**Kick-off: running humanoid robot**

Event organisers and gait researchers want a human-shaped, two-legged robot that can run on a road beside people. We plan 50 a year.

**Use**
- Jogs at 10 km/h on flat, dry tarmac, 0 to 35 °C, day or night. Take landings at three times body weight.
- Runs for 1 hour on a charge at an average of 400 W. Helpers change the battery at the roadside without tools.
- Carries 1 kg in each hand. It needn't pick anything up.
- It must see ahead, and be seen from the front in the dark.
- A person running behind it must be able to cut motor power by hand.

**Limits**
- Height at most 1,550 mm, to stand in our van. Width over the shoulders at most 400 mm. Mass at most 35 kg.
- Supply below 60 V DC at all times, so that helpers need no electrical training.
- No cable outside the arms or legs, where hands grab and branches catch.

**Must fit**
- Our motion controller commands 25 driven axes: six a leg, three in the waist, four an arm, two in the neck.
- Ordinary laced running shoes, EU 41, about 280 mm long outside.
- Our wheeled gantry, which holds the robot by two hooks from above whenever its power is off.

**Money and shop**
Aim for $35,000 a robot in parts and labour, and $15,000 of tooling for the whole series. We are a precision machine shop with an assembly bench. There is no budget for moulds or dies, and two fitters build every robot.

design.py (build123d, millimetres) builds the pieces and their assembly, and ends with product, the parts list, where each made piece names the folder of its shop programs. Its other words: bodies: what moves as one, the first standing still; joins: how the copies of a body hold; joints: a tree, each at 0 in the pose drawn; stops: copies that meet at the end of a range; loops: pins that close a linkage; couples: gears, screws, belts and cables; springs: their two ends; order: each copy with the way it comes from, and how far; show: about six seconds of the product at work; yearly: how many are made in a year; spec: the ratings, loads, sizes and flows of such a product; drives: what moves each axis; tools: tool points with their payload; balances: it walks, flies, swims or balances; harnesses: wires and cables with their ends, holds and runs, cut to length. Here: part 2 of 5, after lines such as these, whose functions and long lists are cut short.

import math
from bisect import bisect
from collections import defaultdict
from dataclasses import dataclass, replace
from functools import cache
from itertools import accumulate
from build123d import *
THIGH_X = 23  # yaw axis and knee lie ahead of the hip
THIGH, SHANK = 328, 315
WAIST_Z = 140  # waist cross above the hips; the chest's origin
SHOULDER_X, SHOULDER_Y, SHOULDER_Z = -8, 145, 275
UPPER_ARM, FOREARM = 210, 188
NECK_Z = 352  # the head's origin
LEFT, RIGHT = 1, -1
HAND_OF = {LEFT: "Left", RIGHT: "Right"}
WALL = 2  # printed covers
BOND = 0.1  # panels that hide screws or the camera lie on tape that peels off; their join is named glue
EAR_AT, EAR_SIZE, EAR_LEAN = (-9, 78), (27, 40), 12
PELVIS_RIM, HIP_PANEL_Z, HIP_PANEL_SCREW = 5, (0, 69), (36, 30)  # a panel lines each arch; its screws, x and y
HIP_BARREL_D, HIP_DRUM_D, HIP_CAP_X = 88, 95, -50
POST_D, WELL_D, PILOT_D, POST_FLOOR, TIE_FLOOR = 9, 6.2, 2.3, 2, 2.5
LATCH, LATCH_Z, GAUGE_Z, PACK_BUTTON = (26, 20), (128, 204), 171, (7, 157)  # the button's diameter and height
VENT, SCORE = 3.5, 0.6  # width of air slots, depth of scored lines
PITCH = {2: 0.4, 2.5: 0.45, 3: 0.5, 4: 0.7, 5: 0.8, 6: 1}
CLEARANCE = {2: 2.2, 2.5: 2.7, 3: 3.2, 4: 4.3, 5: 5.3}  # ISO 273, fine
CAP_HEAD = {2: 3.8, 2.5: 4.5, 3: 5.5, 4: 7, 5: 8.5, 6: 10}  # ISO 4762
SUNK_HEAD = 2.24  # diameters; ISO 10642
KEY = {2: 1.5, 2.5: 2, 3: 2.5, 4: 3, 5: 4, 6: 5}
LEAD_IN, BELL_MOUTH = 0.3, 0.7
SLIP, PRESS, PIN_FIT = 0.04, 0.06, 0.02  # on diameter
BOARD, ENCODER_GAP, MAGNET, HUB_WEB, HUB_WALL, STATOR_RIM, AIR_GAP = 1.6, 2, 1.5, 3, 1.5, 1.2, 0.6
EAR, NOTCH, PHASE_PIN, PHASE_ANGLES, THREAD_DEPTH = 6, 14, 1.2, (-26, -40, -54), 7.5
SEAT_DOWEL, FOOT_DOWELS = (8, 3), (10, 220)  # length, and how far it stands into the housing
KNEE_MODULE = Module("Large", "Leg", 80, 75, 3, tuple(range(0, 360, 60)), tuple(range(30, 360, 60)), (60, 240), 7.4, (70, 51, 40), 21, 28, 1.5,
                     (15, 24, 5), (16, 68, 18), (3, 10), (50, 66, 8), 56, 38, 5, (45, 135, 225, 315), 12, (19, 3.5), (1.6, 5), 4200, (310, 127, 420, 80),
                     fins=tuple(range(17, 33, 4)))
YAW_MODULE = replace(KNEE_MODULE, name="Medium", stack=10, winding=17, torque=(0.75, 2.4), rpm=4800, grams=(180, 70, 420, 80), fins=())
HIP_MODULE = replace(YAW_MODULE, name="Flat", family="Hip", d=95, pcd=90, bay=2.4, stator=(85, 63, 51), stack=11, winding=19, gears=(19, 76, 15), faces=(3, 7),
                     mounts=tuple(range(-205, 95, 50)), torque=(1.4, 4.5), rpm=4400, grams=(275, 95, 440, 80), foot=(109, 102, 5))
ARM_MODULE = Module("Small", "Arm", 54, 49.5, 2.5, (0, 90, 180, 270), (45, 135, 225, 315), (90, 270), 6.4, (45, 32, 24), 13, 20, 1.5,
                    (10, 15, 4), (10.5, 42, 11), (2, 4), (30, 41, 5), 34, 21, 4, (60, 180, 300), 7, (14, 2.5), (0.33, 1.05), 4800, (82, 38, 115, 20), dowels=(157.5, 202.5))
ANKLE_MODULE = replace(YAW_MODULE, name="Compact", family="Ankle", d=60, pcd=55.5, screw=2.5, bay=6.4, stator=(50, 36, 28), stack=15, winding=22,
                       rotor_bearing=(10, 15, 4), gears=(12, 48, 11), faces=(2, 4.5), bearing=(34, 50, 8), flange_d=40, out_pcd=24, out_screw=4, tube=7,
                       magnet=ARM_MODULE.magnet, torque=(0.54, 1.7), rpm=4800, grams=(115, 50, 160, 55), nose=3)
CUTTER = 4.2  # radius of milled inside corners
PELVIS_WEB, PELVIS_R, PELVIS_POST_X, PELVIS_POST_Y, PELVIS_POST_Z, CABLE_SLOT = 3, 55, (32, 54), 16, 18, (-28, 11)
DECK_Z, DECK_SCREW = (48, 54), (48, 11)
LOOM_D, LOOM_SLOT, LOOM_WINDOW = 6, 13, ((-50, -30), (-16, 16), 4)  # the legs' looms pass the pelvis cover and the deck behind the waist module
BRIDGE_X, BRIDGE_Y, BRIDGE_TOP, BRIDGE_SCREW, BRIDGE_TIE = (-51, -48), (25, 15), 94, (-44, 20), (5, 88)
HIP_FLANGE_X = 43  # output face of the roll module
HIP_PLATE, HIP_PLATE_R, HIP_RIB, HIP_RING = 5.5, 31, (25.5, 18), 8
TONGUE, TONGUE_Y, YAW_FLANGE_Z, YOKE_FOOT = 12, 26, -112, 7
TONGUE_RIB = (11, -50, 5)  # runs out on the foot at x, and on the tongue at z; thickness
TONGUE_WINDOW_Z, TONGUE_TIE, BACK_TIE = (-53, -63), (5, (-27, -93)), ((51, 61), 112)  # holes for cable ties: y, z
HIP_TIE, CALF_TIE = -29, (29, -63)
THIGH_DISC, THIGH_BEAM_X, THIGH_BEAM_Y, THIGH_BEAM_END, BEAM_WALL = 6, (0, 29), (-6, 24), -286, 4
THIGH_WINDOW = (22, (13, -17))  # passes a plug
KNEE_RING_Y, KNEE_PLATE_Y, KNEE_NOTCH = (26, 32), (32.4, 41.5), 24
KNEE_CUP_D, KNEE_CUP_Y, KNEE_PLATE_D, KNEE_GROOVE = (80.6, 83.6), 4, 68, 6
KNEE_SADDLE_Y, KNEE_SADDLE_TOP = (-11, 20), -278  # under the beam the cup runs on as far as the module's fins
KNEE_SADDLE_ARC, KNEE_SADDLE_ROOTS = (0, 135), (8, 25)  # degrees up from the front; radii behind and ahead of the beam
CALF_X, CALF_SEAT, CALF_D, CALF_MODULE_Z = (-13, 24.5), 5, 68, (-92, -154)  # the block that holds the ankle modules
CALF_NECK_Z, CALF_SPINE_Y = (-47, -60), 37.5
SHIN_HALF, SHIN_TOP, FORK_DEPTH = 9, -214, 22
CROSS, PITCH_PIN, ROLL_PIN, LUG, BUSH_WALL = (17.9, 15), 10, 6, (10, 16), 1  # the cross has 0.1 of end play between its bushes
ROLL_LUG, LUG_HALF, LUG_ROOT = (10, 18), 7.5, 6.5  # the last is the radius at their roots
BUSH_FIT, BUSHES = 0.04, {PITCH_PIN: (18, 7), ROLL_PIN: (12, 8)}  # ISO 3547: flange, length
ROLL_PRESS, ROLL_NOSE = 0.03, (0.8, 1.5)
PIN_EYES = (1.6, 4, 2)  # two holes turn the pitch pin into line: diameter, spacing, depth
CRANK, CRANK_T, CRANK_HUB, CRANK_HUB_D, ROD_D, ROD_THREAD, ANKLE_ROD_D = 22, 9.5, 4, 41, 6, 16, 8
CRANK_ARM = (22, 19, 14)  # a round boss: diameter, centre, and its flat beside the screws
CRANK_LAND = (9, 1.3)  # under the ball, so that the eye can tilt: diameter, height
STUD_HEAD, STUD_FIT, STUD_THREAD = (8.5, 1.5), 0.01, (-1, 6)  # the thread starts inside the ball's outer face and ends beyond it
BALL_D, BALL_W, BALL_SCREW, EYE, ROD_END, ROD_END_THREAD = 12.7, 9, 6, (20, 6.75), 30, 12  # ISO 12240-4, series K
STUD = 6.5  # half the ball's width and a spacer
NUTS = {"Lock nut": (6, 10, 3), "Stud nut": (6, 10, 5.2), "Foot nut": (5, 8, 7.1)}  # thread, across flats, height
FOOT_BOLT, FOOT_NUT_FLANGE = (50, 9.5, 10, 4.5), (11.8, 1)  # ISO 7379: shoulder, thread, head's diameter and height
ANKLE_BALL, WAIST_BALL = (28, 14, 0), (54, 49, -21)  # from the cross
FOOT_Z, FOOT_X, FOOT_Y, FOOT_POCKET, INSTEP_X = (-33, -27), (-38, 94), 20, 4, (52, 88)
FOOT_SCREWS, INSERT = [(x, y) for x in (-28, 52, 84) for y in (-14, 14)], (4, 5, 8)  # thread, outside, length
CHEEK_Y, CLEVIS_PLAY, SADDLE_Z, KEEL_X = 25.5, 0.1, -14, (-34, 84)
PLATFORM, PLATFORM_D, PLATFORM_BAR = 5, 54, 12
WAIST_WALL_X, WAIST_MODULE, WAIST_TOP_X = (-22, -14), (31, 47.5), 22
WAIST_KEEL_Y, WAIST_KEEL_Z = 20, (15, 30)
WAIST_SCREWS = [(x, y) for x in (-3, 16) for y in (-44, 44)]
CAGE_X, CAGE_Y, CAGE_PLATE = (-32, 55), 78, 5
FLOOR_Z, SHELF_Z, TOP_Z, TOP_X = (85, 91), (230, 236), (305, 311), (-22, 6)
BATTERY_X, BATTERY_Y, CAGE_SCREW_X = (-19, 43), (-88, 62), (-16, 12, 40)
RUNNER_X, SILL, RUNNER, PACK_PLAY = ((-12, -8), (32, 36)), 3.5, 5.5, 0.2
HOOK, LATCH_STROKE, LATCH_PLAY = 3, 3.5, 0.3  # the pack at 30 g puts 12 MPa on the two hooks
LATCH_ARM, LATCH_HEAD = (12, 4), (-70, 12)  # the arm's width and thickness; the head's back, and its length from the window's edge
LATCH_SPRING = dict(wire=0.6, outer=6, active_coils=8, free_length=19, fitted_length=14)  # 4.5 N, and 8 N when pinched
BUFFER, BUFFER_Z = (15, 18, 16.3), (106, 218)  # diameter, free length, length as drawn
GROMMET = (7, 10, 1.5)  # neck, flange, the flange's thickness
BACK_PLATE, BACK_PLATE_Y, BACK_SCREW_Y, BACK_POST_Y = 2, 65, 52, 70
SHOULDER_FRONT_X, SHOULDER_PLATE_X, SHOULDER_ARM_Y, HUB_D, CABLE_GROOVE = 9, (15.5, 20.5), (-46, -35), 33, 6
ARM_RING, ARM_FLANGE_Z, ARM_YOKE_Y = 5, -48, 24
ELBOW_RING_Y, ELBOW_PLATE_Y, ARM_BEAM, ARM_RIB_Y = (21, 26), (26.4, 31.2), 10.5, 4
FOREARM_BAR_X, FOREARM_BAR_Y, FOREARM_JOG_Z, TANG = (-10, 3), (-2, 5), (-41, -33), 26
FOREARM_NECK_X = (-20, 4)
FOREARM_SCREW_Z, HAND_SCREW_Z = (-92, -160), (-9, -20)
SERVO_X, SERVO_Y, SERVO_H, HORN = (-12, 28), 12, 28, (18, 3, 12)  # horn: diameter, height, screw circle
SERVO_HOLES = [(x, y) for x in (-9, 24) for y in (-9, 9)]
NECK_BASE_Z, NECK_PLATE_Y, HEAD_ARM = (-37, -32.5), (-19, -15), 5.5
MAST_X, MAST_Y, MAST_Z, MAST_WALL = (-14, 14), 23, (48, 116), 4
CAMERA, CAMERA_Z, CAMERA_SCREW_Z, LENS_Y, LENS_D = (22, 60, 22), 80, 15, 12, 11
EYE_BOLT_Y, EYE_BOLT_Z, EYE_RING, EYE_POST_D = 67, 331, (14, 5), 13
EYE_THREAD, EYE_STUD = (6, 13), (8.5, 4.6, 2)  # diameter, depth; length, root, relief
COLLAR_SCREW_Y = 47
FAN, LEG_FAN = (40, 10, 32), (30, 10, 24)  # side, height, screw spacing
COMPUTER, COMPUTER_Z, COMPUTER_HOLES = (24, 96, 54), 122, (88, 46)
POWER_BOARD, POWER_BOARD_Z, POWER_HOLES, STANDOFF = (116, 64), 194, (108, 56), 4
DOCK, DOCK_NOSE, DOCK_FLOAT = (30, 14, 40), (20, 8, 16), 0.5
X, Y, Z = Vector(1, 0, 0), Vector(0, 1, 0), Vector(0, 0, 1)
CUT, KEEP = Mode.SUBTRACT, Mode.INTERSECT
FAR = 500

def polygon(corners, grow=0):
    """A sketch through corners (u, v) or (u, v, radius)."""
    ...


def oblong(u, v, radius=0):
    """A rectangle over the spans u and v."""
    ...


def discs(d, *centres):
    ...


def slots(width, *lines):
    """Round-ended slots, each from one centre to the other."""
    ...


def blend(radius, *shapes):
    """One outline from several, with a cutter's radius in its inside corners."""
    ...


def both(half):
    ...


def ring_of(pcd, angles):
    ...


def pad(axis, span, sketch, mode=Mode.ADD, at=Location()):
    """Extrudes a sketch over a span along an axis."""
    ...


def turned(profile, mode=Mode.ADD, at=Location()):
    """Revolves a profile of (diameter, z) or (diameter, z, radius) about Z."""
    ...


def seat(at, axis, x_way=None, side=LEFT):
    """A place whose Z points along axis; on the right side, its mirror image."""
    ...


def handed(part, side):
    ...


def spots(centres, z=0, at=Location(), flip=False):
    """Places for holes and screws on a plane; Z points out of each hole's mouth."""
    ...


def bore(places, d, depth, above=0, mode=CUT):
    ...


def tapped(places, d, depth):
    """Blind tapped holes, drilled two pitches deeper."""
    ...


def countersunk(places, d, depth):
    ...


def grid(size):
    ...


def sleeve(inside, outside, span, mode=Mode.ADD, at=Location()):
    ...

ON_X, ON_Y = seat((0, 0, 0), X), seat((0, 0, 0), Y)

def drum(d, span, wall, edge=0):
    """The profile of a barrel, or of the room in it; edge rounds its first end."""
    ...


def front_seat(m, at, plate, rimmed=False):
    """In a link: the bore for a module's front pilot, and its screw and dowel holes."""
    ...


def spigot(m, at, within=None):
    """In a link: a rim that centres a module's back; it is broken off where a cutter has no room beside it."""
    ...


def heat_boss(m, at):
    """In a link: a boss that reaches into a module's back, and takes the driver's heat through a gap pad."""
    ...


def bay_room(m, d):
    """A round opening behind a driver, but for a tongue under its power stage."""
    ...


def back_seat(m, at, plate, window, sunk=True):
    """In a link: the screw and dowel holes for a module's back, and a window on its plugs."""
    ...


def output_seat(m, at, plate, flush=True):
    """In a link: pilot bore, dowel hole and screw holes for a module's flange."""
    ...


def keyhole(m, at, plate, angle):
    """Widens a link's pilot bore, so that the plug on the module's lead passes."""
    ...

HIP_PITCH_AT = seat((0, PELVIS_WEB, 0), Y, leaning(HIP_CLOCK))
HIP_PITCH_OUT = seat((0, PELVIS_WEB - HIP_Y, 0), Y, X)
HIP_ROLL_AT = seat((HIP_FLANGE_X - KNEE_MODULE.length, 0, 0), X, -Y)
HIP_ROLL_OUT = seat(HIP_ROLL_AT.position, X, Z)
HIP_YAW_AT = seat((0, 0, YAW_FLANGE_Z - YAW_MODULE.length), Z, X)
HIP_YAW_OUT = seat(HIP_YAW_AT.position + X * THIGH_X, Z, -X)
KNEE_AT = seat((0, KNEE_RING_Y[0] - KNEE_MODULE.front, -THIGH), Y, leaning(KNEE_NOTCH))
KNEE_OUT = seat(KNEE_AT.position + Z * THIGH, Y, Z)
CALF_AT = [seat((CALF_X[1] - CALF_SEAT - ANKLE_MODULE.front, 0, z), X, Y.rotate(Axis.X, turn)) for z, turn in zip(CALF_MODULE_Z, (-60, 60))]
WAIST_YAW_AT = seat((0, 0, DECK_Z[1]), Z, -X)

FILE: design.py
WAIST_YAW_OUT = Pos(0, 0, -WAIST_Z) * seat(WAIST_YAW_AT.position, Z, X)
WAIST_TILT_AT = [seat((WAIST_WALL_X[1], side * WAIST_MODULE[0], WAIST_MODULE[1]), X, -side * Y) for side in HAND_OF]
SHOULDER_PITCH_AT = seat((SHOULDER_X, CAGE_Y - ARM_MODULE.front, SHOULDER_Z), Y, -X)
SHOULDER_PITCH_OUT = seat((0, SHOULDER_PITCH_AT.position.Y - SHOULDER_Y, 0), Y, X)
SHOULDER_ROLL_AT = seat((SHOULDER_FRONT_X - ARM_MODULE.front, 0, 0), X, -Z)
SHOULDER_ROLL_OUT = seat(SHOULDER_ROLL_AT.position, X, -Y)
ARM_YAW_AT = seat((0, 0, ARM_FLANGE_Z - ARM_MODULE.length), Z, X)
ELBOW_AT = seat((0, ELBOW_RING_Y[0] - ARM_MODULE.front, -UPPER_ARM), Y, Z)
ELBOW_OUT = seat(ELBOW_AT.position + Z * UPPER_ARM, Y, -Z)
NECK_YAW_AT = seat((0, 0, TOP_Z[0] - SERVO_H), Z, X)
NECK_PITCH_AT = seat((0, NECK_PLATE_Y[1], 0), Y, -Z)

# A fan behind each hip roll module, and one in each thigh for the knee; two screws on one side hold each.
HIP_FAN_AT = HIP_ROLL_AT * seat((0, -1, -HIP_RING), -Z, -Y)
KNEE_FAN_AT = seat((THIGH_BEAM_X[0], -12, -225), -X, Y)
LEG_FAN_SCREWS = grid((LEG_FAN[2], LEG_FAN[2]))[2:]

# Thickness under the output screws of the links that reach their flange by a boss.
KNEE_HUB = KNEE_PLATE_Y[1] - KNEE_OUT.position.Y - KNEE_MODULE.length
SHOULDER_HUB = SHOULDER_ARM_Y[1] - SHOULDER_PITCH_OUT.position.Y - ARM_MODULE.length
SHOULDER_ROLL_HUB = SHOULDER_PLATE_X[1] - SHOULDER_ROLL_OUT.position.X - ARM_MODULE.length
ELBOW_HUB = ELBOW_PLATE_Y[1] - ELBOW_OUT.position.Y - ARM_MODULE.length

# Tapped M3 holes for the covers' posts.
HIP_PANEL_POSTS = spots([(x, HIP_PANEL_SCREW[1]) for x in both(HIP_PANEL_SCREW[0])], DECK_Z[1])
BRIDGE_POSTS = spots([(BRIDGE_SCREW[0], y) for y in both(BRIDGE_SCREW[1])], DECK_Z[1])
PELVIS_POSTS = [seat((-PELVIS_POST_X[1], 0, 42), -X)]
HIP_SLEEVE_POSTS = [seat((-8, HIP_PITCH_OUT.position.Y + HIP_MODULE.length + POST_D / 2, way * HIP_PLATE_R), way * Z) for way in (1, -1)]
HIP_CAP_POSTS = [seat((HIP_ROLL_AT.position.X - HIP_RING, y, z), -X) for y, z in ring_of(56, (0, 120, 240))]
TONGUE_POSTS = [seat((HIP_FLANGE_X + TONGUE, y, -36), X) for y in both(11)]
THIGH_POSTS = [seat((THIGH_BEAM_X[0], 3, z), -X) for z in (-200, -250)]
KNEE_RING_POSTS = [seat((0, KNEE_PLATE_Y[1], z), Y) for z in both(25)]
CALF_POSTS = [seat((-SHIN_HALF, 0, z), -X) for z in (-226, -262)]
ANKLE_POSTS = [seat((x, LUG[1], -292), Y, side=side) for side in HAND_OF for x in both(5)]
COWL_POSTS = [seat((-HUB_D / 2, sum(SHOULDER_ARM_Y) / 2, way * 10), -X) for way in (1, -1)]
ARM_CHIN_POSTS = [seat((SHOULDER_FRONT_X + ARM_RING, 0, -39.5), X)]
ARM_POSTS = [seat((-ARM_BEAM, 10, z), -X) for z in (-122, -165)]
ELBOW_RING_POSTS = [seat((-4, ELBOW_PLATE_Y[1], -16.5), Y)]


def make_pelvis_frame():
    """A web with the hip pitch modules back to back on it, a tongue between their drivers that takes their heat, and two posts under the waist deck that run down round the modules' feet."""
    m = HIP_MODULE
    with BuildPart() as frame:
        pad("y", both(PELVIS_WEB), polygon([(-PELVIS_POST_X[1], DECK_Z[0]), (-PELVIS_POST_X[1], 0), (PELVIS_POST_X[1], 0), (PELVIS_POST_X[1], DECK_Z[0])]))
        pad("y", both(PELVIS_WEB), discs(2 * PELVIS_R))
        pad("y", both(FAR), oblong(both(FAR), (DECK_Z[0], FAR)), CUT)
        for turn in (Rot(0, 0, 0), Rot(0, 0, 180)):
            pad("y", both(PELVIS_POST_Y), oblong(PELVIS_POST_X, (PELVIS_POST_Z, DECK_Z[0])) - discs(2 * PELVIS_R), at=turn)
            spigot(m, turn * HIP_PITCH_AT)
            bore(spots(ring_of(m.mount_pcd, m.mounts), 0, turn * HIP_PITCH_AT), m.screw, 2 * PELVIS_WEB)
            bore(spots(ring_of(m.mount_pcd, FOOT_DOWELS), 0, turn * HIP_PITCH_AT), m.screw - PIN_FIT, 2 * PELVIS_WEB)
        pad("y", both(FAR), bay_room(m, m.stator[0] - 5), CUT)
        pad("y", both(FAR), oblong(CABLE_SLOT, (0, FAR)), CUT)
        tapped(spots(grid([2 * v for v in DECK_SCREW]), DECK_Z[0]), 4, 12)
        tapped(PELVIS_POSTS, 3, THREAD_DEPTH)
    return frame.part


def make_waist_deck():
    """Its slot is open, so that it comes down over the legs' looms."""
    x, y = HIP_PANEL_SCREW
    with BuildPart() as deck:
        pad("z", DECK_Z, blend(7, discs(YAW_MODULE.d), oblong(both(PELVIS_POST_X[1]), both(PELVIS_POST_Y), 3),
                               polygon([(x + 4.5, y + 4.5, 4), (-x - 4, y + 4.5, 4), *((-PELVIS_POST_X[1], side * (BRIDGE_Y[0] - 2), 4) for side in HAND_OF), (-x - 4, -y - 4.5, 4), (x + 4.5, -y - 4.5, 4)])))
        bore(HIP_PANEL_POSTS + [Rot(0, 0, 180) * place for place in HIP_PANEL_POSTS] + BRIDGE_POSTS, 3, FAR)
        spigot(YAW_MODULE, WAIST_YAW_AT)
        back_seat(YAW_MODULE, WAIST_YAW_AT, DECK_Z[1] - DECK_Z[0], discs(40))
        pad("z", both(FAR), oblong((-FAR, 0), both(LOOM_SLOT / 2)), CUT)
        bore(spots(grid([2 * v for v in DECK_SCREW]), DECK_Z[1]), CLEARANCE[4], FAR)
    return deck.part


def make_loom_bridge():
    """Stands over the deck's rear screws; both legs' looms are tied to it just under the pelvis cover."""
    (foot, top), low, (y, z) = BRIDGE_Y, DECK_Z[1], BRIDGE_TIE
    with BuildPart() as bridge:
        pad("x", BRIDGE_X, polygon([(-foot, low), (foot, low), (foot, low + 12), (top, BRIDGE_TOP, 3), (-top, BRIDGE_TOP, 3), (-foot, low + 12)]))
        pad("z", (low, low + 2 * POST_FLOOR), oblong((BRIDGE_X[0], BRIDGE_SCREW[0] + POST_D / 2), both(foot)))
        pad("x", both(FAR), oblong(both(PELVIS_POST_Y), (0, low + 8), 3), CUT)
        pad("x", BRIDGE_X, slots(VENT, *[[(u, z + v) for v in both(1)] for u in (-2 * y, 0, 2 * y)]), CUT)
        bore(BRIDGE_POSTS, 3.4, 0, 2 * POST_FLOOR)
    return bridge.part


def make_hip_bracket():
    """A cradle on the pitch flange, and a ring square to it for the roll module."""
    inner, ring = HIP_PITCH_OUT.position.Y + HIP_MODULE.length, HIP_ROLL_AT.position.X
    outline = blend(0, discs(2 * HIP_PLATE_R), oblong((ring - HIP_RING, 0), both(HIP_PLATE_R)))
    with BuildPart() as bracket:
        pad("y", (inner, inner + HIP_RIB[1]), outline)
        pad("x", (ring, FAR), oblong((inner + HIP_PLATE, 0), both(HIP_RIB[0]), 8), CUT)
        pad("x", (ring, FAR), discs(KNEE_CUP_D[0]), CUT)
        pad("x", (ring - HIP_RING, ring), blend(8, discs(KNEE_MODULE.d), oblong((inner, 0), both(HIP_PLATE_R))))
        sleeve(HIP_DRUM_D - 2 * WALL - 1, FAR, (inner, inner + HIP_RIB[1]), CUT, ON_Y)  # its corners clear the cap
        spigot(KNEE_MODULE, HIP_ROLL_AT, oblong((-FAR, 15), (-20, FAR)))
        back_seat(KNEE_MODULE, HIP_ROLL_AT, HIP_RING, polygon([(-21, -9, 6.5), (23, -9, 6.5), (23, 20, 14), (-21, 20, 14)]))
        heat_boss(KNEE_MODULE, HIP_ROLL_AT)
        tapped(spots(LEG_FAN_SCREWS, at=HIP_FAN_AT), 3, 5)
        output_seat(HIP_MODULE, HIP_PITCH_OUT, HIP_PLATE)
        pad("y", (inner, inner + HIP_PLATE), slots(9, ((0, 0), (ring + 5, 0))), CUT)  # cable way
        pad("x", (ring - HIP_RING, ring), discs(CLEARANCE[3], *[(HIP_TIE, z) for z in both(TONGUE_TIE[0])]), CUT)
        tapped(HIP_SLEEVE_POSTS, 3, 6.5)
        bore(HIP_CAP_POSTS, 3, HIP_RING)
    return bracket.part


def make_hip_yoke():
    """The tongue on the roll flange, with a foot on the yaw flange; two gussets carry the hip's torque round the corner."""
    m, front, foot = KNEE_MODULE, HIP_FLANGE_X + TONGUE, (YAW_FLANGE_Z, YAW_FLANGE_Z + YOKE_FOOT)
    heel, top, rib = TONGUE_RIB
    with BuildPart() as yoke:
        pad("y", both(TONGUE_Y), polygon([(heel, foot[1], 6), (heel - 4, foot[1]), (heel - 4, foot[0]), (front, foot[0]), (front, 0), (HIP_FLANGE_X, 0), (HIP_FLANGE_X, top, 30)]))
        pad("x", (0, HIP_FLANGE_X), oblong(both(TONGUE_Y - rib), (foot[1], 0), CUTTER), CUT)
        pad("x", (HIP_FLANGE_X, front), blend(0, discs(2 * TONGUE_Y), oblong(both(TONGUE_Y), (foot[0], 0))))
        pad("z", foot, polygon([(front, -TONGUE_Y), (THIGH_X - TONGUE_Y, -TONGUE_Y, 10), (THIGH_X - TONGUE_Y, TONGUE_Y, 10), (front, TONGUE_Y)]))
        pad("x", (HIP_FLANGE_X, front), slots(12, [(0, z) for z in TONGUE_WINDOW_Z]), CUT)
        output_seat(m, HIP_ROLL_OUT, TONGUE)
        keyhole(m, HIP_ROLL_OUT, TONGUE, 180)
        output_seat(YAW_MODULE, HIP_YAW_OUT, YOKE_FOOT, flush=False)
        keyhole(YAW_MODULE, HIP_YAW_OUT, YOKE_FOOT, 180)
        bore(TONGUE_POSTS, 3, TONGUE)
        pad("x", (HIP_FLANGE_X, front), discs(CLEARANCE[3], *[(y, z) for y in both(TONGUE_TIE[0]) for z in TONGUE_TIE[1]]), CUT)
    return yoke.part


def knee_saddle():
    """The upper part of the knee's cup, with wide roots at the beam."""
    with BuildSketch() as saddle:
        Circle(KNEE_CUP_D[1] / 2)
        add(oblong(THIGH_BEAM_X, (0, THIGH + KNEE_SADDLE_TOP)))
        for x, radius in zip(THIGH_BEAM_X, KNEE_SADDLE_ROOTS):
            fillet(saddle.vertices().filter_by_position(Axis.X, x - 1, x + 1).sort_by(Axis.Y)[0], radius)
        add(polygon([(0, 0), *ring_of(FAR, KNEE_SADDLE_ARC)]), mode=KEEP)
    return Pos(0, -THIGH) * saddle.sketch


def make_thigh_frame(side):
    """A disc behind the yaw module, a channel, and a cup over the knee module's front, which a saddle ties to the channel's whole depth."""
    top = HIP_YAW_AT.position.Z
    hollow = THIGH_BEAM_X[0] + BEAM_WALL + 1, THIGH_BEAM_X[1] - BEAM_WALL
    with BuildPart() as frame:
        pad("z", (top - THIGH_DISC, top), discs(YAW_MODULE.d))
        pad("y", THIGH_BEAM_Y, oblong(THIGH_BEAM_X, (-THIGH, top)))
        pad("y", (KNEE_CUP_Y, KNEE_RING_Y[1]), blend(CUTTER, discs(KNEE_CUP_D[1], (0, -THIGH)), oblong(THIGH_BEAM_X, (-THIGH, THIGH_BEAM_END + 20))))
        pad("y", KNEE_SADDLE_Y, knee_saddle())
        pad("y", (KNEE_SADDLE_Y[0], KNEE_RING_Y[0]), discs(KNEE_CUP_D[0], (0, -THIGH)), CUT)
        pad("y", (KNEE_SADDLE_Y[0], THIGH_BEAM_Y[1] - BEAM_WALL), oblong(hollow, (THIGH_BEAM_END + 6, top - THIGH_DISC - 6), 6.5), CUT)
        spigot(YAW_MODULE, HIP_YAW_AT)
        back_seat(YAW_MODULE, HIP_YAW_AT, THIGH_DISC, discs(*THIGH_WINDOW), sunk=False)
        front_seat(KNEE_MODULE, KNEE_AT, KNEE_RING_Y[1] - KNEE_RING_Y[0], rimmed=True)
        bore(THIGH_POSTS + spots(LEG_FAN_SCREWS, at=KNEE_FAN_AT), 3, BEAM_WALL + 1)
    return handed(frame.part, side)


def fork(top):
    """Two ears for a cross's pitch pin."""
    for side in HAND_OF:
        pad("y", [side * y for y in LUG], blend(0, discs(2 * SHIN_HALF), oblong(both(SHIN_HALF), (0, top))))
    pad("y", both(LUG[1]), discs(PITCH_PIN + 2 * BUSH_WALL), CUT)


def make_shank_frame(side):
    """Knee plate and neck, a block with two bores that carry the ankle modules by their noses, the shin and its fork."""
    m, (back, front), (upper, lower), (inner, outer) = ANKLE_MODULE, CALF_X, CALF_MODULE_Z, KNEE_PLATE_Y
    under = lower - CALF_D / 2
    spine = polygon([(inner, 0), (inner, CALF_NECK_Z[0] - 6, 10.5), (0, upper + CALF_D / 2), (0, lower), (CALF_D / 2, lower), (CALF_SPINE_Y, upper - 12, 100), (outer, CALF_NECK_Z[1], 100), (outer, 0)])
    flank = polygon([(back, 0), (back, under), (-SHIN_HALF, SHIN_TOP, 40), (-SHIN_HALF, -SHANK), (SHIN_HALF, -SHANK), (SHIN_HALF, SHIN_TOP, 20), (front, under + 3), (front, 0)])
    with BuildPart() as frame:
        pad("x", CALF_X, blend(10.5, spine, discs(CALF_D, (0, upper)), discs(CALF_D, (0, lower)), oblong(both(LUG[1]), (-SHANK - SHIN_HALF, lower))))
        pad("y", both(FAR), blend(0, flank, discs(2 * SHIN_HALF, (0, -SHANK))), KEEP)
        pad("y", KNEE_PLATE_Y, blend(10.5, discs(KNEE_PLATE_D), oblong(CALF_X, (CALF_NECK_Z[0] + 5, 0))))
        pad("y", (outer - KNEE_HUB, inner), discs(KNEE_MODULE.flange_d))
        pad("x", both(SHIN_HALF), oblong(both(LUG[0]), (-SHANK - 20, FORK_DEPTH - SHANK), CUTTER), CUT)
        pad("x", (6 - SHIN_HALF, front), oblong(both(LUG[1] - BEAM_WALL), (FORK_DEPTH + 6 - SHANK, under - 5), 6.5), CUT)
        pad("y", both(LUG[1]), discs(PITCH_PIN + 2 * BUSH_WALL, (0, -SHANK)), CUT)
        output_seat(KNEE_MODULE, KNEE_OUT, KNEE_HUB)
        keyhole(KNEE_MODULE, KNEE_OUT, KNEE_HUB, -90)
        pad("y", (outer - KNEE_GROOVE, outer), oblong((-KNEE_PLATE_D, 0), both(CUTTER)), CUT)  # cable way
        for at in CALF_AT:  # the pilot takes the rod's force; six screws and two dowels take the torque
            pad("z", (0, m.front), discs(m.d + BOND), CUT, at)
            front_seat(m, at, CALF_SEAT, rimmed=True)
        pad("x", CALF_X, discs(CLEARANCE[4], *[(CALF_TIE[0] + y, CALF_TIE[1]) for y in both(4)]), CUT)
        bore(KNEE_RING_POSTS, 3, KNEE_HUB)
        bore(CALF_POSTS, 3, 6)
        bore(ANKLE_POSTS, 3, LUG[1] / 2)
    return handed(frame.part, side)


def sole_plate(grow=0):
    half = [(FOOT_X[0], FOOT_Y, 8), *((ANKLE_BALL[0] + x, CHEEK_Y) for x in both(2 * LUG_HALF)), (FOOT_X[1], FOOT_Y, 8)]
    return polygon(half + [(x, -y, *rest) for x, y, *rest in half[::-1]], grow)


def make_foot():
    """A plate that reaches to the ball of the foot, a keel whose saddle forms the two roll lugs, and a cheek outside each rod's ball.

    One shoulder bolt carries both balls in double shear. With it out, a drift reaches the roll pin from the toe side.
    At the drives' peak the rear lug bears 100 MPa with the toes 30 degrees down, and 200 at the end of their travel."""
    top, x, r, bush = FOOT_Z[1], ANKLE_BALL[0], LUG_HALF, ROLL_PIN + 2 * BUSH_WALL
    cheek = blend(LUG_ROOT, slots(2 * r, ((x, SADDLE_Z), (x, 0))), oblong((x - r, x + r), (top, SADDLE_Z)), oblong((x - 2 * r, x + 2 * r), FOOT_Z))
    keel = polygon([(KEEL_X[0], top), (KEEL_X[1], top), (KEEL_X[1], top + 2), (x + r, -r - 2, LUG_ROOT), (x + r, r, r - 0.1), (ROLL_LUG[0], r), (ROLL_LUG[0], SADDLE_Z, LUG_ROOT),
                    (-ROLL_LUG[0], SADDLE_Z, LUG_ROOT), (-ROLL_LUG[0], r), (-ROLL_LUG[1], r), (-ROLL_LUG[1], -r, LUG_ROOT), (KEEL_X[0], top + 2)])
    with BuildPart() as foot:
        pad("y", both(CHEEK_Y), cheek)
        pad("y", both(ANKLE_BALL[1] + STUD + CLEVIS_PLAY), oblong(both(FAR), (SADDLE_Z, FAR)), CUT)
        pad("y", both(r), keel)
        pad("z", FOOT_Z, sole_plate())
        turned([(0, -ROLL_LUG[1]), (bush, -ROLL_LUG[1]), (bush, ROLL_LUG[1] + 2), (0, ROLL_LUG[1] + 3.7)], CUT, ON_X)
        pad("x", (0, x + r), discs(CLEARANCE[3]), CUT)
        pad("y", both(CHEEK_Y), discs(BALL_SCREW + PIN_FIT, (x, 0)), CUT)
        bore(spots(FOOT_SCREWS, top), CLEARANCE[INSERT[0]], FAR)
    return foot.part


def make_cross():
    """Pin-and-block joint, alike in ankles and waist. Both bores are countersunk where their pins enter."""
    with BuildPart() as block:
        Box(CROSS[0], CROSS[0], CROSS[1])
        for way, d in ((Y, PITCH_PIN), (-X, ROLL_PIN - PIN_FIT - ROLL_PRESS)):
            turned([(0, 0), (d + 2 * LEAD_IN, 0), (d, -LEAD_IN), (d, -CROSS[0]), (0, -CROSS[0])], CUT, seat(way * CROSS[0] / 2, way))
    return block.part


def make_pitch_pin():
    """The roll pin passes through it and keeps it in the block."""
    d, end = PITCH_PIN - PIN_FIT, LUG[1]
    with BuildPart() as pin:
        turned([(0, -end), (d - 1, -end), (d, 0.5 - end), (d, end - 0.5), (d - 1, end), (0, end)])
        pad("x", both(d), discs(ROLL_PIN + 0.1), CUT)
        bore(spots([(x, 0) for x in both(PIN_EYES[1] / 2)], end), PIN_EYES[0], PIN_EYES[2])
    return pin.part


def make_roll_pin():
    """Ground to f7, as its bushes ask; the cross's bore is smaller still, and grips it."""
    d, end = ROLL_PIN - PIN_FIT, 2 * ROLL_LUG[1]
    with BuildPart() as pin:
        turned([(0, 0), (d, 0), (d, end - ROLL_NOSE[1]), (d - ROLL_NOSE[0], end), (0, end)])
    return pin.part


def make_crank():
    """The hub turns inside the module's seat, and the other ankle rod passes over it; the arm stands on it, clear of the seat."""
    m, (d, centre, flat) = ANKLE_MODULE, CRANK_ARM
    hub, top = m.length + CRANK_HUB, m.length + CRANK_T
    with BuildPart() as crank:
        pad("z", (m.length, hub), discs(CRANK_HUB_D))
        pad("z", (hub, top - CRANK_LAND[1]), discs(d, (centre, 0)) & oblong((flat, FAR), both(FAR)))
        pad("z", (hub, top), discs(CRANK_LAND[0], (CRANK, 0)))
        output_seat(m, Location(), CRANK_HUB)
        pad("z", (m.length, hub + STUD_HEAD[1]), discs(STUD_HEAD[0] + 0.4, (CRANK, 0)), CUT)
        bore(spots([(CRANK, 0)], top), BALL_SCREW - STUD_FIT - PIN_FIT, CRANK_T)
    return crank.part


def make_ball_stud():
    """Pressed into the crank from behind. Its ground shank takes the rod's force; the nut clamps the ball on the land with 12 kN,

    which keeps that joint shut to 19 N m against 12 at the drive's peak. Z counts from the ball's outer face."""
    (head, high), (_, end), d = STUD_HEAD, STUD_THREAD, BALL_SCREW - STUD_FIT
    under = CRANK_HUB + high - CRANK_T - BALL_W
    with BuildPart() as stud:
        turned([(0, under - high), (head, under - high), (head, under), (d, under), (d, end - 0.6), (d - 1.2, end), (0, end)])
    return stud.part


def rod_span(centres):
    return ROD_END - ROD_END_THREAD + 1, centres - ROD_END + ROD_END_THREAD - 1


def make_waist_rod():
    with BuildPart() as rod:
        pad("z", rod_span(WAIST_ROD), discs(ROD_D))
    return rod.part

ROD_STUD = [(ROD_D - 1, 0), (ROD_D, 0.5), (ROD_D, ROD_THREAD + 2), (ANKLE_ROD_D, ROD_THREAD + 3)]  # diameter, distance from the end


def make_ankle_rod(centres):
    """Pushes with up to 3.3 kN; the longer one buckles at 7.5 kN."""
    low, high = rod_span(centres)
    with BuildPart() as rod:
        turned([(0, low), *((d, low + z) for d, z in ROD_STUD), *((d, high - z) for d, z in ROD_STUD[::-1]), (0, high)])
    return rod.part


PLATFORM_SEATS = [(replace(YAW_MODULE, outs=YAW_MODULE.outs[::3]), PLATFORM_BAR), (replace(YAW_MODULE, outs=YAW_MODULE.outs[1:3]), PLATFORM)]


def make_waist_platform():
    """Turns on the waist module; carries the cross's fork, and a deep beam from the front screws to the bar that the two rods stand on."""
    low = WAIST_YAW_OUT.position.Z + YAW_MODULE.length
    x, y, z = WAIST_BALL
    beam = blend(6.5, oblong((x - PLATFORM_BAR / 2, x + PLATFORM_BAR / 2), both(y - STUD)), oblong((0, x), both(PLATFORM_D / 2)), discs(PLATFORM_D))
    with BuildPart() as platform:
        pad("z", (low, low + PLATFORM_BAR), beam & oblong((-SHIN_HALF, FAR), both(FAR)))
        pad("z", (low + PLATFORM, low + PLATFORM_BAR), slots(2 * LUG[0], ((-x, 0), (0, 0))), CUT)  # cable way
        pad("z", (low, low + PLATFORM), discs(PLATFORM_D))
        fork(low)
        for m, plate in PLATFORM_SEATS:
            output_seat(m, WAIST_YAW_OUT, plate, flush=False)
        tapped([seat((x, y - STUD, z), Y, side=side) for side in HAND_OF], BALL_SCREW, 2 * (BALL_SCREW + PITCH[BALL_SCREW]))
    return platform.part


def make_waist_block():
    """A wall for the two tilt modules, a flange under the chest's floor, and a keel that fills the wedge under the modules and rides on the cross by two flared lugs.

    The yaw drive's peak puts 145 MPa on it, and its rated torque 45."""
    (back, front), (low, high), wide = WAIST_WALL_X, WAIST_KEEL_Z, WAIST_MODULE[0] + ANKLE_MODULE.d / 2 + 1
    half = [(LUG_HALF, -LUG_HALF, 5), (LUG_HALF, 0), (LUG_HALF + 6, low, LUG_ROOT), (WAIST_KEEL_Y, low), (WAIST_KEEL_Y, high)]
    keel = polygon(half + [(-y, *rest) for y, *rest in half[::-1]]) - discs(ANKLE_MODULE.d + 1, *[(y, WAIST_MODULE[1]) for y in both(WAIST_MODULE[0])])
    with BuildPart() as block:
        pad("x", WAIST_WALL_X, polygon([(-wide, FLOOR_Z[0]), (-wide, low, 24), (wide, low, 24), (wide, FLOOR_Z[0])]))
        pad("x", (back, WAIST_TOP_X), oblong(both(wide), (FLOOR_Z[0] - 7, FLOOR_Z[0])))
        pad("x", (back, ROLL_LUG[1]), keel)
        pad("x", both(ROLL_LUG[0]), oblong(both(FAR), (-FAR, low)), CUT)
        pad("x", (back, ROLL_LUG[1]), discs(ROLL_PIN + 2 * BUSH_WALL), CUT)
        for at in WAIST_TILT_AT:
            spigot(ANKLE_MODULE, at, oblong((-FAR, 0), both(14)) + oblong((0, FAR), both(6)))
            back_seat(ANKLE_MODULE, at, front - back, discs(38), sunk=False)
        bore(spots(WAIST_SCREWS, FLOOR_Z[0]), 4, 7)
    return block.part


def edge_holes(level, xs=CAGE_SCREW_X, y=CAGE_Y, sides=HAND_OF):
    return [seat((x, y, sum(level) / 2), Y, side=side) for side in sides for x in xs]


def back_holes(level, y, x=CAGE_X[0]):
    return [seat((x, side * y, sum(level) / 2), -X) for side in HAND_OF]


TOP_SCREW_X = (TOP_X[0] + 5, TOP_X[1] - 5)
SIDE_SCREWS = [place for level, xs in ((FLOOR_Z, CAGE_SCREW_X), (SHELF_Z, CAGE_SCREW_X), (TOP_Z, TOP_SCREW_X))
               for place in edge_holes(level, xs, CAGE_Y + CAGE_PLATE, [LEFT])]
FLANK_POSTS = [seat((x, CAGE_Y + CAGE_PLATE, z), Y) for x in (-27, 50.5) for z in (104, 222)]
BREAST_TABS = [seat((50.5, CAGE_Y + CAGE_PLATE, z), Y) for z in (125, 200)]
BACK_POSTS = back_holes(FLOOR_Z, BACK_POST_Y) + back_holes(SHELF_Z, BACK_POST_Y)
FAN_SCREWS = grid((FAN[2], FAN[2]))[::3]
DOCK_AT = (sum(BATTERY_X) / 2, 190)  # x, z
DOCK_HOLES = [seat((DOCK_AT[0], CAGE_Y - GROMMET[2], DOCK_AT[1] + z), Y) for z in both(15)]
BUFFER_HOLES = [seat((DOCK_AT[0], CAGE_Y, z), Y) for z in BUFFER_Z]


def runners():
    """The battery's grooves slide on these; their round ends lead it in."""
    wide = RUNNER_X[0][1] - RUNNER_X[0][0]
    return slots(wide, *[[(sum(span) / 2, y) for y in both(CAGE_Y - wide)] for span in RUNNER_X])


def make_chest_floor():
    with BuildPart() as floor:
        pad("z", FLOOR_Z, oblong(CAGE_X, both(CAGE_Y)))
        pad("z", FLOOR_Z, oblong((RUNNER_X[0][1] + 2, RUNNER_X[1][0] - 2), both(30), 10), CUT)
        pad("z", (FLOOR_Z[1], FLOOR_Z[1] + RUNNER), runners())
        countersunk(spots(WAIST_SCREWS, FLOOR_Z[1]), 4, FAR)
        tapped(edge_holes(FLOOR_Z) + back_holes(FLOOR_Z, BACK_SCREW_Y) + back_holes(FLOOR_Z, BACK_POST_Y), 3, THREAD_DEPTH + 1)
    return floor.part


def make_chest_shelf():
    """Roofs the battery bay and guides the pack's top."""
    with BuildPart() as shelf:
        pad("z", SHELF_Z, oblong(CAGE_X, both(CAGE_Y)))
        for side in HAND_OF:
            pad("z", SHELF_Z, oblong((RUNNER_X[0][1] + 2, RUNNER_X[1][0] - 2), (side * 8, side * 62), 10), CUT)
        pad("z", (SHELF_Z[0] - RUNNER, SHELF_Z[0]), runners())
        tapped(edge_holes(SHELF_Z) + back_holes(SHELF_Z, BACK_SCREW_Y) + back_holes(SHELF_Z, BACK_POST_Y), 3, THREAD_DEPTH + 1)
    return shelf.part


def make_chest_top():
    """Ties the shoulders together; carries neck, collar and lifting eyes."""
    with BuildPart() as top:
        pad("z", TOP_Z, blend(6.5, oblong(TOP_X, both(CAGE_Y)), oblong((0, 44), both(17), 3)))
        pad("z", (TOP_Z[1] - EYE_STUD[0], TOP_Z[0]), discs(EYE_POST_D, *[(SHOULDER_X, y) for y in both(EYE_BOLT_Y)]))
        bore(spots([(0, 0)], TOP_Z[1]), HORN[0] + 1, FAR)
        bore(spots(SERVO_HOLES, TOP_Z[1]), CLEARANCE[2.5], FAR)
        bore(spots([(SHOULDER_X, y) for y in both(EYE_BOLT_Y)], TOP_Z[1]), 6, FAR)
        bore(spots([(SHOULDER_X, y) for y in both(COLLAR_SCREW_Y)], TOP_Z[1]), 3, FAR)
        tapped(edge_holes(TOP_Z, TOP_SCREW_X), 3, THREAD_DEPTH + 1)
    return top.part


def make_chest_side(side):
    """The battery goes in through the right plate, and its dock is screwed to the left one."""
    span = CAGE_Y, CAGE_Y + CAGE_PLATE
    with BuildPart() as plate:
        frame = polygon([(CAGE_X[0], FLOOR_Z[0] - 4, 3), (CAGE_X[1], FLOOR_Z[0] - 4, 3), (CAGE_X[1], SHELF_Z[1], 8), (TOP_X[1], TOP_Z[1] + 1, 2),
                         (TOP_X[0], TOP_Z[1] + 1, 2), (CAGE_X[0], SHOULDER_Z)])
        pad("y", span, blend(6.5, frame, discs(ARM_MODULE.d + 4, (SHOULDER_X, SHOULDER_Z))))
        if side == RIGHT:
            pad("y", span, oblong(BATTERY_X, (FLOOR_Z[1] + SILL, SHELF_Z[0] - SILL), 6.5), CUT)
        else:
            pad("y", span, oblong((-14, 38), (BUFFER_Z[0] + 10, DOCK_AT[1] - 32), 10), CUT)
            bore(DOCK_HOLES, GROMMET[0], 0, FAR)
            bore(BUFFER_HOLES, CLEARANCE[4], 0, CAGE_PLATE)
        front_seat(ARM_MODULE, SHOULDER_PITCH_AT, CAGE_PLATE)
        countersunk(SIDE_SCREWS, 3, CAGE_PLATE)
        bore(FLANK_POSTS + BREAST_TABS, 3, CAGE_PLATE)
    return handed(plate.part, side)


BACK_AT = seat((CAGE_X[0] - BACK_PLATE, 0, 0), -X, -Y)  # on the back plate's outer face: Y is up
POWER_AT = BACK_AT * Pos(0, POWER_BOARD_Z, STANDOFF)
COMPUTER_AT = BACK_AT * Pos(0, COMPUTER_Z, 0)


def make_back_plate():
    with BuildPart() as plate:
        pad("z", (-BACK_PLATE, 0), oblong(both(BACK_PLATE_Y), (FLOOR_Z[0] - 2, SHELF_Z[1] + 2), 4))
        bore(spots([(y, sum(level) / 2) for y in both(BACK_SCREW_Y) for level in (FLOOR_Z, SHELF_Z)]), CLEARANCE[3], BACK_PLATE)
        bore(spots(grid(COMPUTER_HOLES), at=Pos(0, COMPUTER_Z)), CLEARANCE[3], BACK_PLATE)
        pad("z", (-BACK_PLATE, 0), slots(3.5, *[[(side * y, BACK_TIE[1] + z) for z in both(3)] for y in BACK_TIE[0] for side in HAND_OF]), CUT)
        bore(spots(grid(POWER_HOLES), at=Pos(0, POWER_BOARD_Z)), 4.2, BACK_PLATE)  # for M3 self-clinching standoffs
    return plate.part


def make_power_board():
    with BuildPart() as board:
        pad("z", (0, BOARD), oblong(both(POWER_BOARD[0] / 2), both(POWER_BOARD[1] / 2), 3))
        bore(spots(grid(POWER_HOLES), BOARD), CLEARANCE[3], BOARD)
    return board.part


def make_eye_post():
    """Lifts an eye bolt through the shoulder cover."""
    high, d, (stud, root, relief) = EYE_BOLT_Z - TOP_Z[1], EYE_THREAD[0], EYE_STUD
    with BuildPart() as post:
        turned([(0, -stud), (root, -stud), (d, (d - root) / 2 - stud), (d, -relief), (root, -relief), (root, 0), (EYE_POST_D, 0), (EYE_POST_D, high), (0, high)])
        tapped(spots([(0, 0)], high), *EYE_THREAD)
    return post.part


def make_shoulder_bracket():
    """A boss on the pitch flange, and an arm that reaches round to the roll flange."""
    front = SHOULDER_PLATE_X[1]
    with BuildPart() as bracket:
        pad("y", (SHOULDER_ARM_Y[1] - SHOULDER_HUB, SHOULDER_ARM_Y[0]), discs(HUB_D - 1))
        pad("y", SHOULDER_ARM_Y, oblong((-HUB_D / 2, front), both(HUB_D / 2)))
        pad("x", SHOULDER_PLATE_X, blend(0, discs(HUB_D), oblong((SHOULDER_ARM_Y[0], 0), both(HUB_D / 2))))
        pad("x", (front - SHOULDER_ROLL_HUB, front), discs(HUB_D - 1))
        output_seat(ARM_MODULE, SHOULDER_PITCH_OUT, SHOULDER_HUB)
        output_seat(ARM_MODULE, SHOULDER_ROLL_OUT, SHOULDER_ROLL_HUB)
        pad("x", (0, front), slots(CABLE_GROOVE, ((SHOULDER_ARM_Y[1] - 5, 0), (-22, 0))), CUT)
        tapped(COWL_POSTS, 3, THREAD_DEPTH)
    return bracket.part


def make_arm_yoke():
    """A ring on the roll module's front, with a foot on the yaw flange."""
    m, front = ARM_MODULE, SHOULDER_FRONT_X + ARM_RING
    with BuildPart() as yoke:
        pad("x", (SHOULDER_FRONT_X, front), blend(6.5, discs(m.d), oblong(both(ARM_YOKE_Y), (ARM_FLANGE_Z, 0))))
        pad("z", (ARM_FLANGE_Z, ARM_FLANGE_Z + ARM_RING), polygon([(front, -ARM_YOKE_Y), (-HUB_D / 2, -ARM_YOKE_Y, 16), (-HUB_D / 2, ARM_YOKE_Y, 16), (front, ARM_YOKE_Y)]))
        front_seat(m, SHOULDER_ROLL_AT, ARM_RING)
        output_seat(m, ARM_YAW_AT, ARM_RING, flush=False)
        keyhole(m, ARM_YAW_AT, ARM_RING, 120)
        bore(ARM_CHIN_POSTS, 3, ARM_RING)
    return yoke.part


def make_arm_frame():
    """A disc behind the yaw module, a channel, and a ring on the elbow module's front. It is turned round for the right arm."""
    m, top, end = ARM_MODULE, ARM_YAW_AT.position.Z, ARM_MODULE.d / 2 + 2 - UPPER_ARM
    with BuildPart() as frame:
        pad("z", (top - ARM_RING, top), discs(m.d))
        pad("y", (ARM_RIB_Y, ELBOW_RING_Y[1] - 3), oblong(both(ARM_BEAM), (end, top)))
        pad("y", ELBOW_RING_Y, blend(CUTTER, discs(m.d, (0, -UPPER_ARM)), oblong(both(ARM_BEAM), (-UPPER_ARM, end + 14))))
        pad("y", (ARM_RIB_Y, ELBOW_RING_Y[0] - 1), oblong(both(ARM_BEAM - 3.8), (end + 4, top - ARM_RING - 4), 6.5), CUT)
        spigot(m, ARM_YAW_AT)
        back_seat(m, Rot(0, 0, 180) * ARM_YAW_AT, ARM_RING, slots(14, ((-9, 7), (9, 7))), sunk=False)
        front_seat(m, ELBOW_AT, ARM_RING)
        bore(ARM_POSTS, 3, 2 * ARM_BEAM)
    return frame.part


FOREARM_MID = sum(FOREARM_BAR_X) / 2


def make_forearm_frame(side):
    with BuildPart() as frame:
        pad("y", ELBOW_PLATE_Y, blend(6.5, discs(HUB_D + 15), oblong(FOREARM_NECK_X, (FOREARM_JOG_Z[0], 0))))
        pad("y", (ELBOW_PLATE_Y[1] - ELBOW_HUB, ELBOW_PLATE_Y[0]), discs(HUB_D - 5))
        pad("y", (FOREARM_BAR_Y[0], ELBOW_PLATE_Y[1]), oblong(FOREARM_NECK_X, FOREARM_JOG_Z))
        taper = polygon([(FOREARM_NECK_X[0], FOREARM_JOG_Z[0]), *((x, FOREARM_JOG_Z[0] - 30) for x in FOREARM_BAR_X), (FOREARM_NECK_X[1], FOREARM_JOG_Z[0])])
        pad("y", FOREARM_BAR_Y, blend(10, taper, oblong(FOREARM_BAR_X, (-FOREARM - TANG, FOREARM_JOG_Z[0]))))
        output_seat(ARM_MODULE, ELBOW_OUT, ELBOW_HUB)
        bore(ELBOW_RING_POSTS, 3, ELBOW_HUB)
        pad("y", FOREARM_BAR_Y, discs(CLEARANCE[3], *[(FOREARM_MID, z) for z in FOREARM_SCREW_Z]), CUT)
        pad("y", FOREARM_BAR_Y, discs(3, *[(FOREARM_MID, z - FOREARM) for z in HAND_SCREW_Z]), CUT)
    return handed(frame.part, side)


HORN_HOLES = ring_of(HORN[2], (45, 135, 225, 315))


def make_neck_bracket():
    with BuildPart() as bracket:
        pad("z", (TOP_Z[0] + HORN[1] - NECK_Z, NECK_BASE_Z[0]), discs(HORN[0]))
        pad("z", NECK_BASE_Z, oblong(both(SERVO_Y + 1), (NECK_PLATE_Y[0], 10)))
        pad("y", NECK_PLATE_Y, oblong(both(SERVO_Y + 1), (NECK_BASE_Z[0], 13)))
        bore(spots(HORN_HOLES, NECK_BASE_Z[1]), CLEARANCE[2.5], FAR)
        bore(spots(SERVO_HOLES, 0, NECK_PITCH_AT), CLEARANCE[2.5], FAR)
    return bracket.part


HEAD_ARM_Y = NECK_PLATE_Y[1] + SERVO_H + HORN[1]
HEAD_POSTS = [seat((EAR_AT[0] + 2, MAST_Y, z), Y, side=side) for side in HAND_OF for z in (62, 96)]
CAMERA_POSTS = [seat((MAST_X[1], 0, CAMERA_Z + z), X) for z in both(CAMERA_SCREW_Z)]


def make_head_frame():
    """An arm on the pitch horn, and a mast, open at the back, for camera, lamp and shell."""
    with BuildPart() as frame:
        pad("y", (HEAD_ARM_Y, HEAD_ARM_Y + HEAD_ARM), blend(6.5, discs(HORN[0] + 2), oblong(both(5), (0, MAST_Z[0] + 1)), oblong(MAST_X, MAST_Z)))
        pad("z", MAST_Z, oblong(MAST_X, both(MAST_Y)))
        pad("x", (MAST_X[0], MAST_X[1] - MAST_WALL), oblong(both(MAST_Y - MAST_WALL), (MAST_Z[0] + MAST_WALL, FAR), 6.5), CUT)
        bore(spots(HORN_HOLES, FAR, NECK_PITCH_AT), CLEARANCE[2.5], FAR)
        bore(HEAD_POSTS + CAMERA_POSTS, 3, MAST_WALL)
        pad("x", (0, MAST_X[1]), oblong(both(7), (CAMERA_Z - 9, CAMERA_Z + 9), 6.5), CUT)
    return frame.part


# ================================================================ Bought parts
def make_screw(kind, d, length):
    """Origin under the head; a countersunk screw's is at its top."""
    with BuildPart() as screw:
        if kind == "Tapping screw":
            turned([(0, -length), (0.6, -length), (d, 2.3 - length), (d, 0), (5.5, 0), (5.5, 1.4), (3.6, 2.4), (0, 2.4)])
            pad("z", (1, 3), blend(0, oblong(both(1.4), both(0.4)), oblong(both(0.4), both(1.4))), CUT)
        else:
            head, key = {"Cap screw": ([(d, 0), (CAP_HEAD[d], 0), (CAP_HEAD[d], d), (0, d)], KEY[d]),
                         "Countersunk screw": ([(d, (1 - SUNK_HEAD) * d / 2), (SUNK_HEAD * d, 0), (0, 0)], KEY[d] - 0.5)}[kind]
            turned([(0, -length), (d, -length), *head])
            with BuildSketch(Plane.XY.offset(head[-1][1])):
                RegularPolygon(key / 2, 6, major_radius=False)
            extrude(amount=-d / 2, mode=CUT)
    return screw.part


def make_nut(name):
    d, flats, high = NUTS[name]
    with BuildPart() as nut:
        with BuildSketch():
            RegularPolygon(flats / 2, 6, major_radius=False)
            Circle(d / 2, mode=CUT)
        extrude(amount=high)
        if name == "Foot nut":
            sleeve(d, FOOT_NUT_FLANGE[0], (0, FOOT_NUT_FLANGE[1]))
    return nut.part


def make_foot_bolt():
    (shoulder, thread, head, high), d = FOOT_BOLT, NUTS["Foot nut"][0]
    with BuildPart() as bolt:
        turned([(0, -shoulder - thread), (d, -shoulder - thread), (d, -shoulder), (BALL_SCREW - STUD_FIT, -shoulder), (BALL_SCREW - STUD_FIT, 0), (head, 0), (head, high), (0, high)])
        with BuildSketch(Plane.XY.offset(high)):
            RegularPolygon(KEY[4] / 2, 6, major_radius=False)
        extrude(amount=-d / 2, mode=CUT)
    return bolt.part


def make_insert():
    with BuildPart() as insert:
        sleeve(*INSERT[:2], (-INSERT[2], 0))
    return insert.part


def make_standoff():
    with BuildPart() as standoff:
        sleeve(3, 4.2, (0, BACK_PLATE + STANDOFF))
    return standoff.part


def make_bush(pin):
    with BuildPart() as bush:
        (flange, length), face, outside = BUSHES[pin], LUG[0] - BUSH_WALL, pin + 2 * BUSH_WALL + BUSH_FIT
        turned([(pin + 0.03, face), (flange, face), (flange, LUG[0]), (outside, LUG[0]), (outside, face + length), (pin + 0.03, face + length)])
    return bush.part


def make_rod_end():
    """The eye lies across Y and the shank points along Z."""
    with BuildPart() as end:
        pad("y", both(EYE[1] / 2), discs(EYE[0]))
        turned([(0, 8), (6.5, 8), (6.5, 10.5), (10, 13), (10, ROD_END - 5), (13, ROD_END - 5), (13, ROD_END), (ROD_D, ROD_END), (ROD_D, ROD_END - ROD_END_THREAD), (0, ROD_END - ROD_END_THREAD)])
        Sphere(BALL_D / 2 + 0.03, rotation=(90, 0, 0), mode=CUT)
    return end.part


def make_rod_end_ball(spacers):
    with BuildPart() as ball:
        Sphere(BALL_D / 2)
        pad("z", both(BALL_W / 2), discs(2 * BALL_D), KEEP)
        if spacers:  # in one with the ball
            cone = [(11, STUD), (11, STUD - 0.4), (7.5, BALL_W / 2 + 0.4)]
            turned([(0, STUD), *cone, *((d, -z) for d, z in cone[::-1]), (0, -STUD)])
        Cylinder(BALL_SCREW / 2 + 0.01, 2 * STUD, mode=CUT)
    return ball.part


SERVO_SOCKETS = [seat((SERVO_X[0], 0, z), -X) for z in (8, 20)]
COMPUTER_SOCKETS = [(seat((x, y, COMPUTER[0] - 10), Z, Y), size) for x, y, size in ((-38, 14, (7.6, 6)), (38, 10, (16.6, 4.5)), (38, -12, (6.6, 4.5)))]


def socket_mouth(place, size):
    pad("z", (-5, 0), oblong(both(size[0] / 2), both(size[1] / 2)), CUT, place)


def make_servo_case():
    with BuildPart() as case:
        pad("z", (0, SERVO_H), oblong(SERVO_X, both(SERVO_Y), 2))
        bore(spots(SERVO_HOLES, SERVO_H) + spots(SERVO_HOLES, flip=True), 2.5, THREAD_DEPTH)
        bore(spots([(0, 0)], SERVO_H), 8, 6)
        for place in SERVO_SOCKETS:
            socket_mouth(place, (8.1, 4.8))  # JST PH 3
    return case.part


def make_servo_horn():
    with BuildPart() as horn:
        turned([(0, SERVO_H - 6), (8 - SLIP, SERVO_H - 6), (8 - SLIP, SERVO_H + 0.1), (HORN[0], SERVO_H + 0.1), (HORN[0], SERVO_H + HORN[1]), (0, SERVO_H + HORN[1])])
        bore(spots(HORN_HOLES, SERVO_H + HORN[1]), 2.5, HORN[1])
    return horn.part


DOOR_POSTS = [seat((DOCK_AT[0] + x, BATTERY_Y[0], z), -Y) for x in both(9.5) for z in LATCH_Z]
PACK_Z = FLOOR_Z[1] + SILL, SHELF_Z[0] - SILL
LATCHES = list(zip(PACK_Z, LATCH_Z, (-1, 1)))  # the window's edge, the finger pocket, and the way the hook points


def latch_span(grow=0):
    return [DOCK_AT[0] + x for x in both(LATCH_ARM[0] / 2 + grow)]


def latch_tab(pocket, way):
    """The finger's side of a latch's tab, and the latch's tail."""
    tail = pocket - way * (LATCH[1] / 2 - LATCH_STROKE)
    return tail + way * LATCH_ARM[1], tail


def make_battery_latch(edge, pocket, way):
    """A bolt that slides between pack and door: a head with a ramped hook, an arm, and a tab in the finger pocket."""
    face, (back, long), (tab, tail) = BATTERY_Y[0] + LATCH_PLAY, LATCH_HEAD, latch_tab(pocket, way)
    top, tip, under = edge - way * LATCH_PLAY, edge + way * HOOK, face + LATCH_ARM[1]
    with BuildPart() as latch:
        pad("x", latch_span(), polygon([(back, top - way), (1.5 - CAGE_Y, tip), (-CAGE_Y, tip), (-CAGE_Y, top), (face, top), (face, tab), (face - 9, tab), (face - 9, tail),
                                        (under, tail), (under, edge - way * long, 1), (back, edge - way * long)]))
    return latch.part


def make_latch_spring():
    with BuildPart() as spring:
        sleeve(LATCH_SPRING["outer"] - 2 * LATCH_SPRING["wire"], LATCH_SPRING["outer"], (0, LATCH_SPRING["fitted_length"]))
    return spring.part


def make_buffer():
    """Squeezed by the pack, which it keeps against the hooks."""
    with BuildPart() as buffer:
        turned(drum(BUFFER[0], (-BUFFER[2], 0), 0, 2))
        bore([Location()], 4, 6)
    return buffer.part


def make_grommet():
    """One half; the other goes in from the plate's far side."""
    neck, flange, lip = GROMMET
    with BuildPart() as grommet:
        sleeve(CLEARANCE[3], neck, (0, CAGE_PLATE / 2))
        sleeve(CLEARANCE[3], flange, (CAGE_PLATE / 2, CAGE_PLATE / 2 + lip))
    return grommet.part


def dock_nose(grow=0):
    return Pos(DOCK_AT) * oblong(both(DOCK_NOSE[0] / 2 + grow), both(DOCK_NOSE[2] / 2 + grow), 2)


def make_battery():
    """Slides on four runners onto its dock. Two sprung bolts in its pockets catch behind the side plate; a pinch on their tabs frees them and draws the pack."""
    with BuildPart() as battery:
        pad("y", BATTERY_Y, oblong((BATTERY_X[0] + PACK_PLAY, BATTERY_X[1] - PACK_PLAY), (PACK_Z[0] + PACK_PLAY, PACK_Z[1] - PACK_PLAY), 6.5))
        chamfer(battery.faces().sort_by(Axis.Y)[-1].edges(), 1.5)
        for low, high in RUNNER_X:
            for span in ((0, FLOOR_Z[1] + RUNNER), (SHELF_Z[0] - RUNNER - PACK_PLAY, FAR)):
                pad("y", BATTERY_Y, oblong((low - PACK_PLAY, high + PACK_PLAY), span), CUT)
        for edge, pocket, way in LATCHES:
            pad("x", latch_span(LATCH_PLAY), oblong((BATTERY_Y[0], LATCH_HEAD[0] + PACK_PLAY), (edge, edge - way * (LATCH_HEAD[1] + LATCH_SPRING["fitted_length"]))), CUT)
            pad("x", latch_span(LATCH_PLAY), oblong((BATTERY_Y[0], BATTERY_Y[0] + LATCH_ARM[1] + 2 * LATCH_PLAY), (edge, pocket - way * LATCH[1] / 2)), CUT)
        pad("y", (BATTERY_Y[0] - 9.5, BATTERY_Y[0]), discs(PACK_BUTTON[0], (DOCK_AT[0], PACK_BUTTON[1])))
        pad("y", (BATTERY_Y[1] - DOCK_NOSE[1], BATTERY_Y[1]), dock_nose(BOND), CUT)
        bore(DOOR_POSTS, 3, THREAD_DEPTH)
    return battery.part


def make_battery_dock():
    """Floats on two grommets, so that it moves with the pack and bears none of its weight."""
    face = BATTERY_Y[1] + DOCK_FLOAT
    with BuildPart() as dock:
        pad("y", (face, face + DOCK[1]), Pos(DOCK_AT) * oblong(both(DOCK[0] / 2), both(DOCK[2] / 2), 3))
        pad("y", (face - DOCK_NOSE[1], face), dock_nose())
        chamfer(dock.faces().sort_by(Axis.Y)[0].edges(), 1.5)
        bore(DOCK_HOLES, 3, THREAD_DEPTH + 1)
    return dock.part


def make_computer():
    high, wide, deep = COMPUTER
    with BuildPart() as computer:
        pad("z", (0, high - 10), oblong(both(wide / 2), both(deep / 2), 3))
        with Locations((0, 0, high - 5)), GridLocations(3.5, 0, 17, 1):
            Box(1.2, deep - 8, 10)
        pad("z", (high - 10, high), discs(7, *FAN_SCREWS))
        bore(spots(FAN_SCREWS, high), 3, THREAD_DEPTH)
        bore(spots(grid(COMPUTER_HOLES), flip=True), 3, THREAD_DEPTH)
        for place, size in COMPUTER_SOCKETS:
            socket_mouth(place, size)  # JST XH 2, GH 12, GH 4
    return computer.part


def make_fan(size):
    side, high, holes = size
    with BuildPart() as fan:
        pad("z", (0, high), oblong(both(side / 2), both(side / 2), 3))
        sleeve(side / 2, side - 2, (0, high), CUT)
        with Locations((0, 0, high / 2)), PolarLocations(0.36 * side, 7):
            Box(side / 4, side / 5, 0.8, rotation=(40, 0, 0))
        bore(spots(grid((holes, holes)), high), CLEARANCE[3], high)
    return fan.part
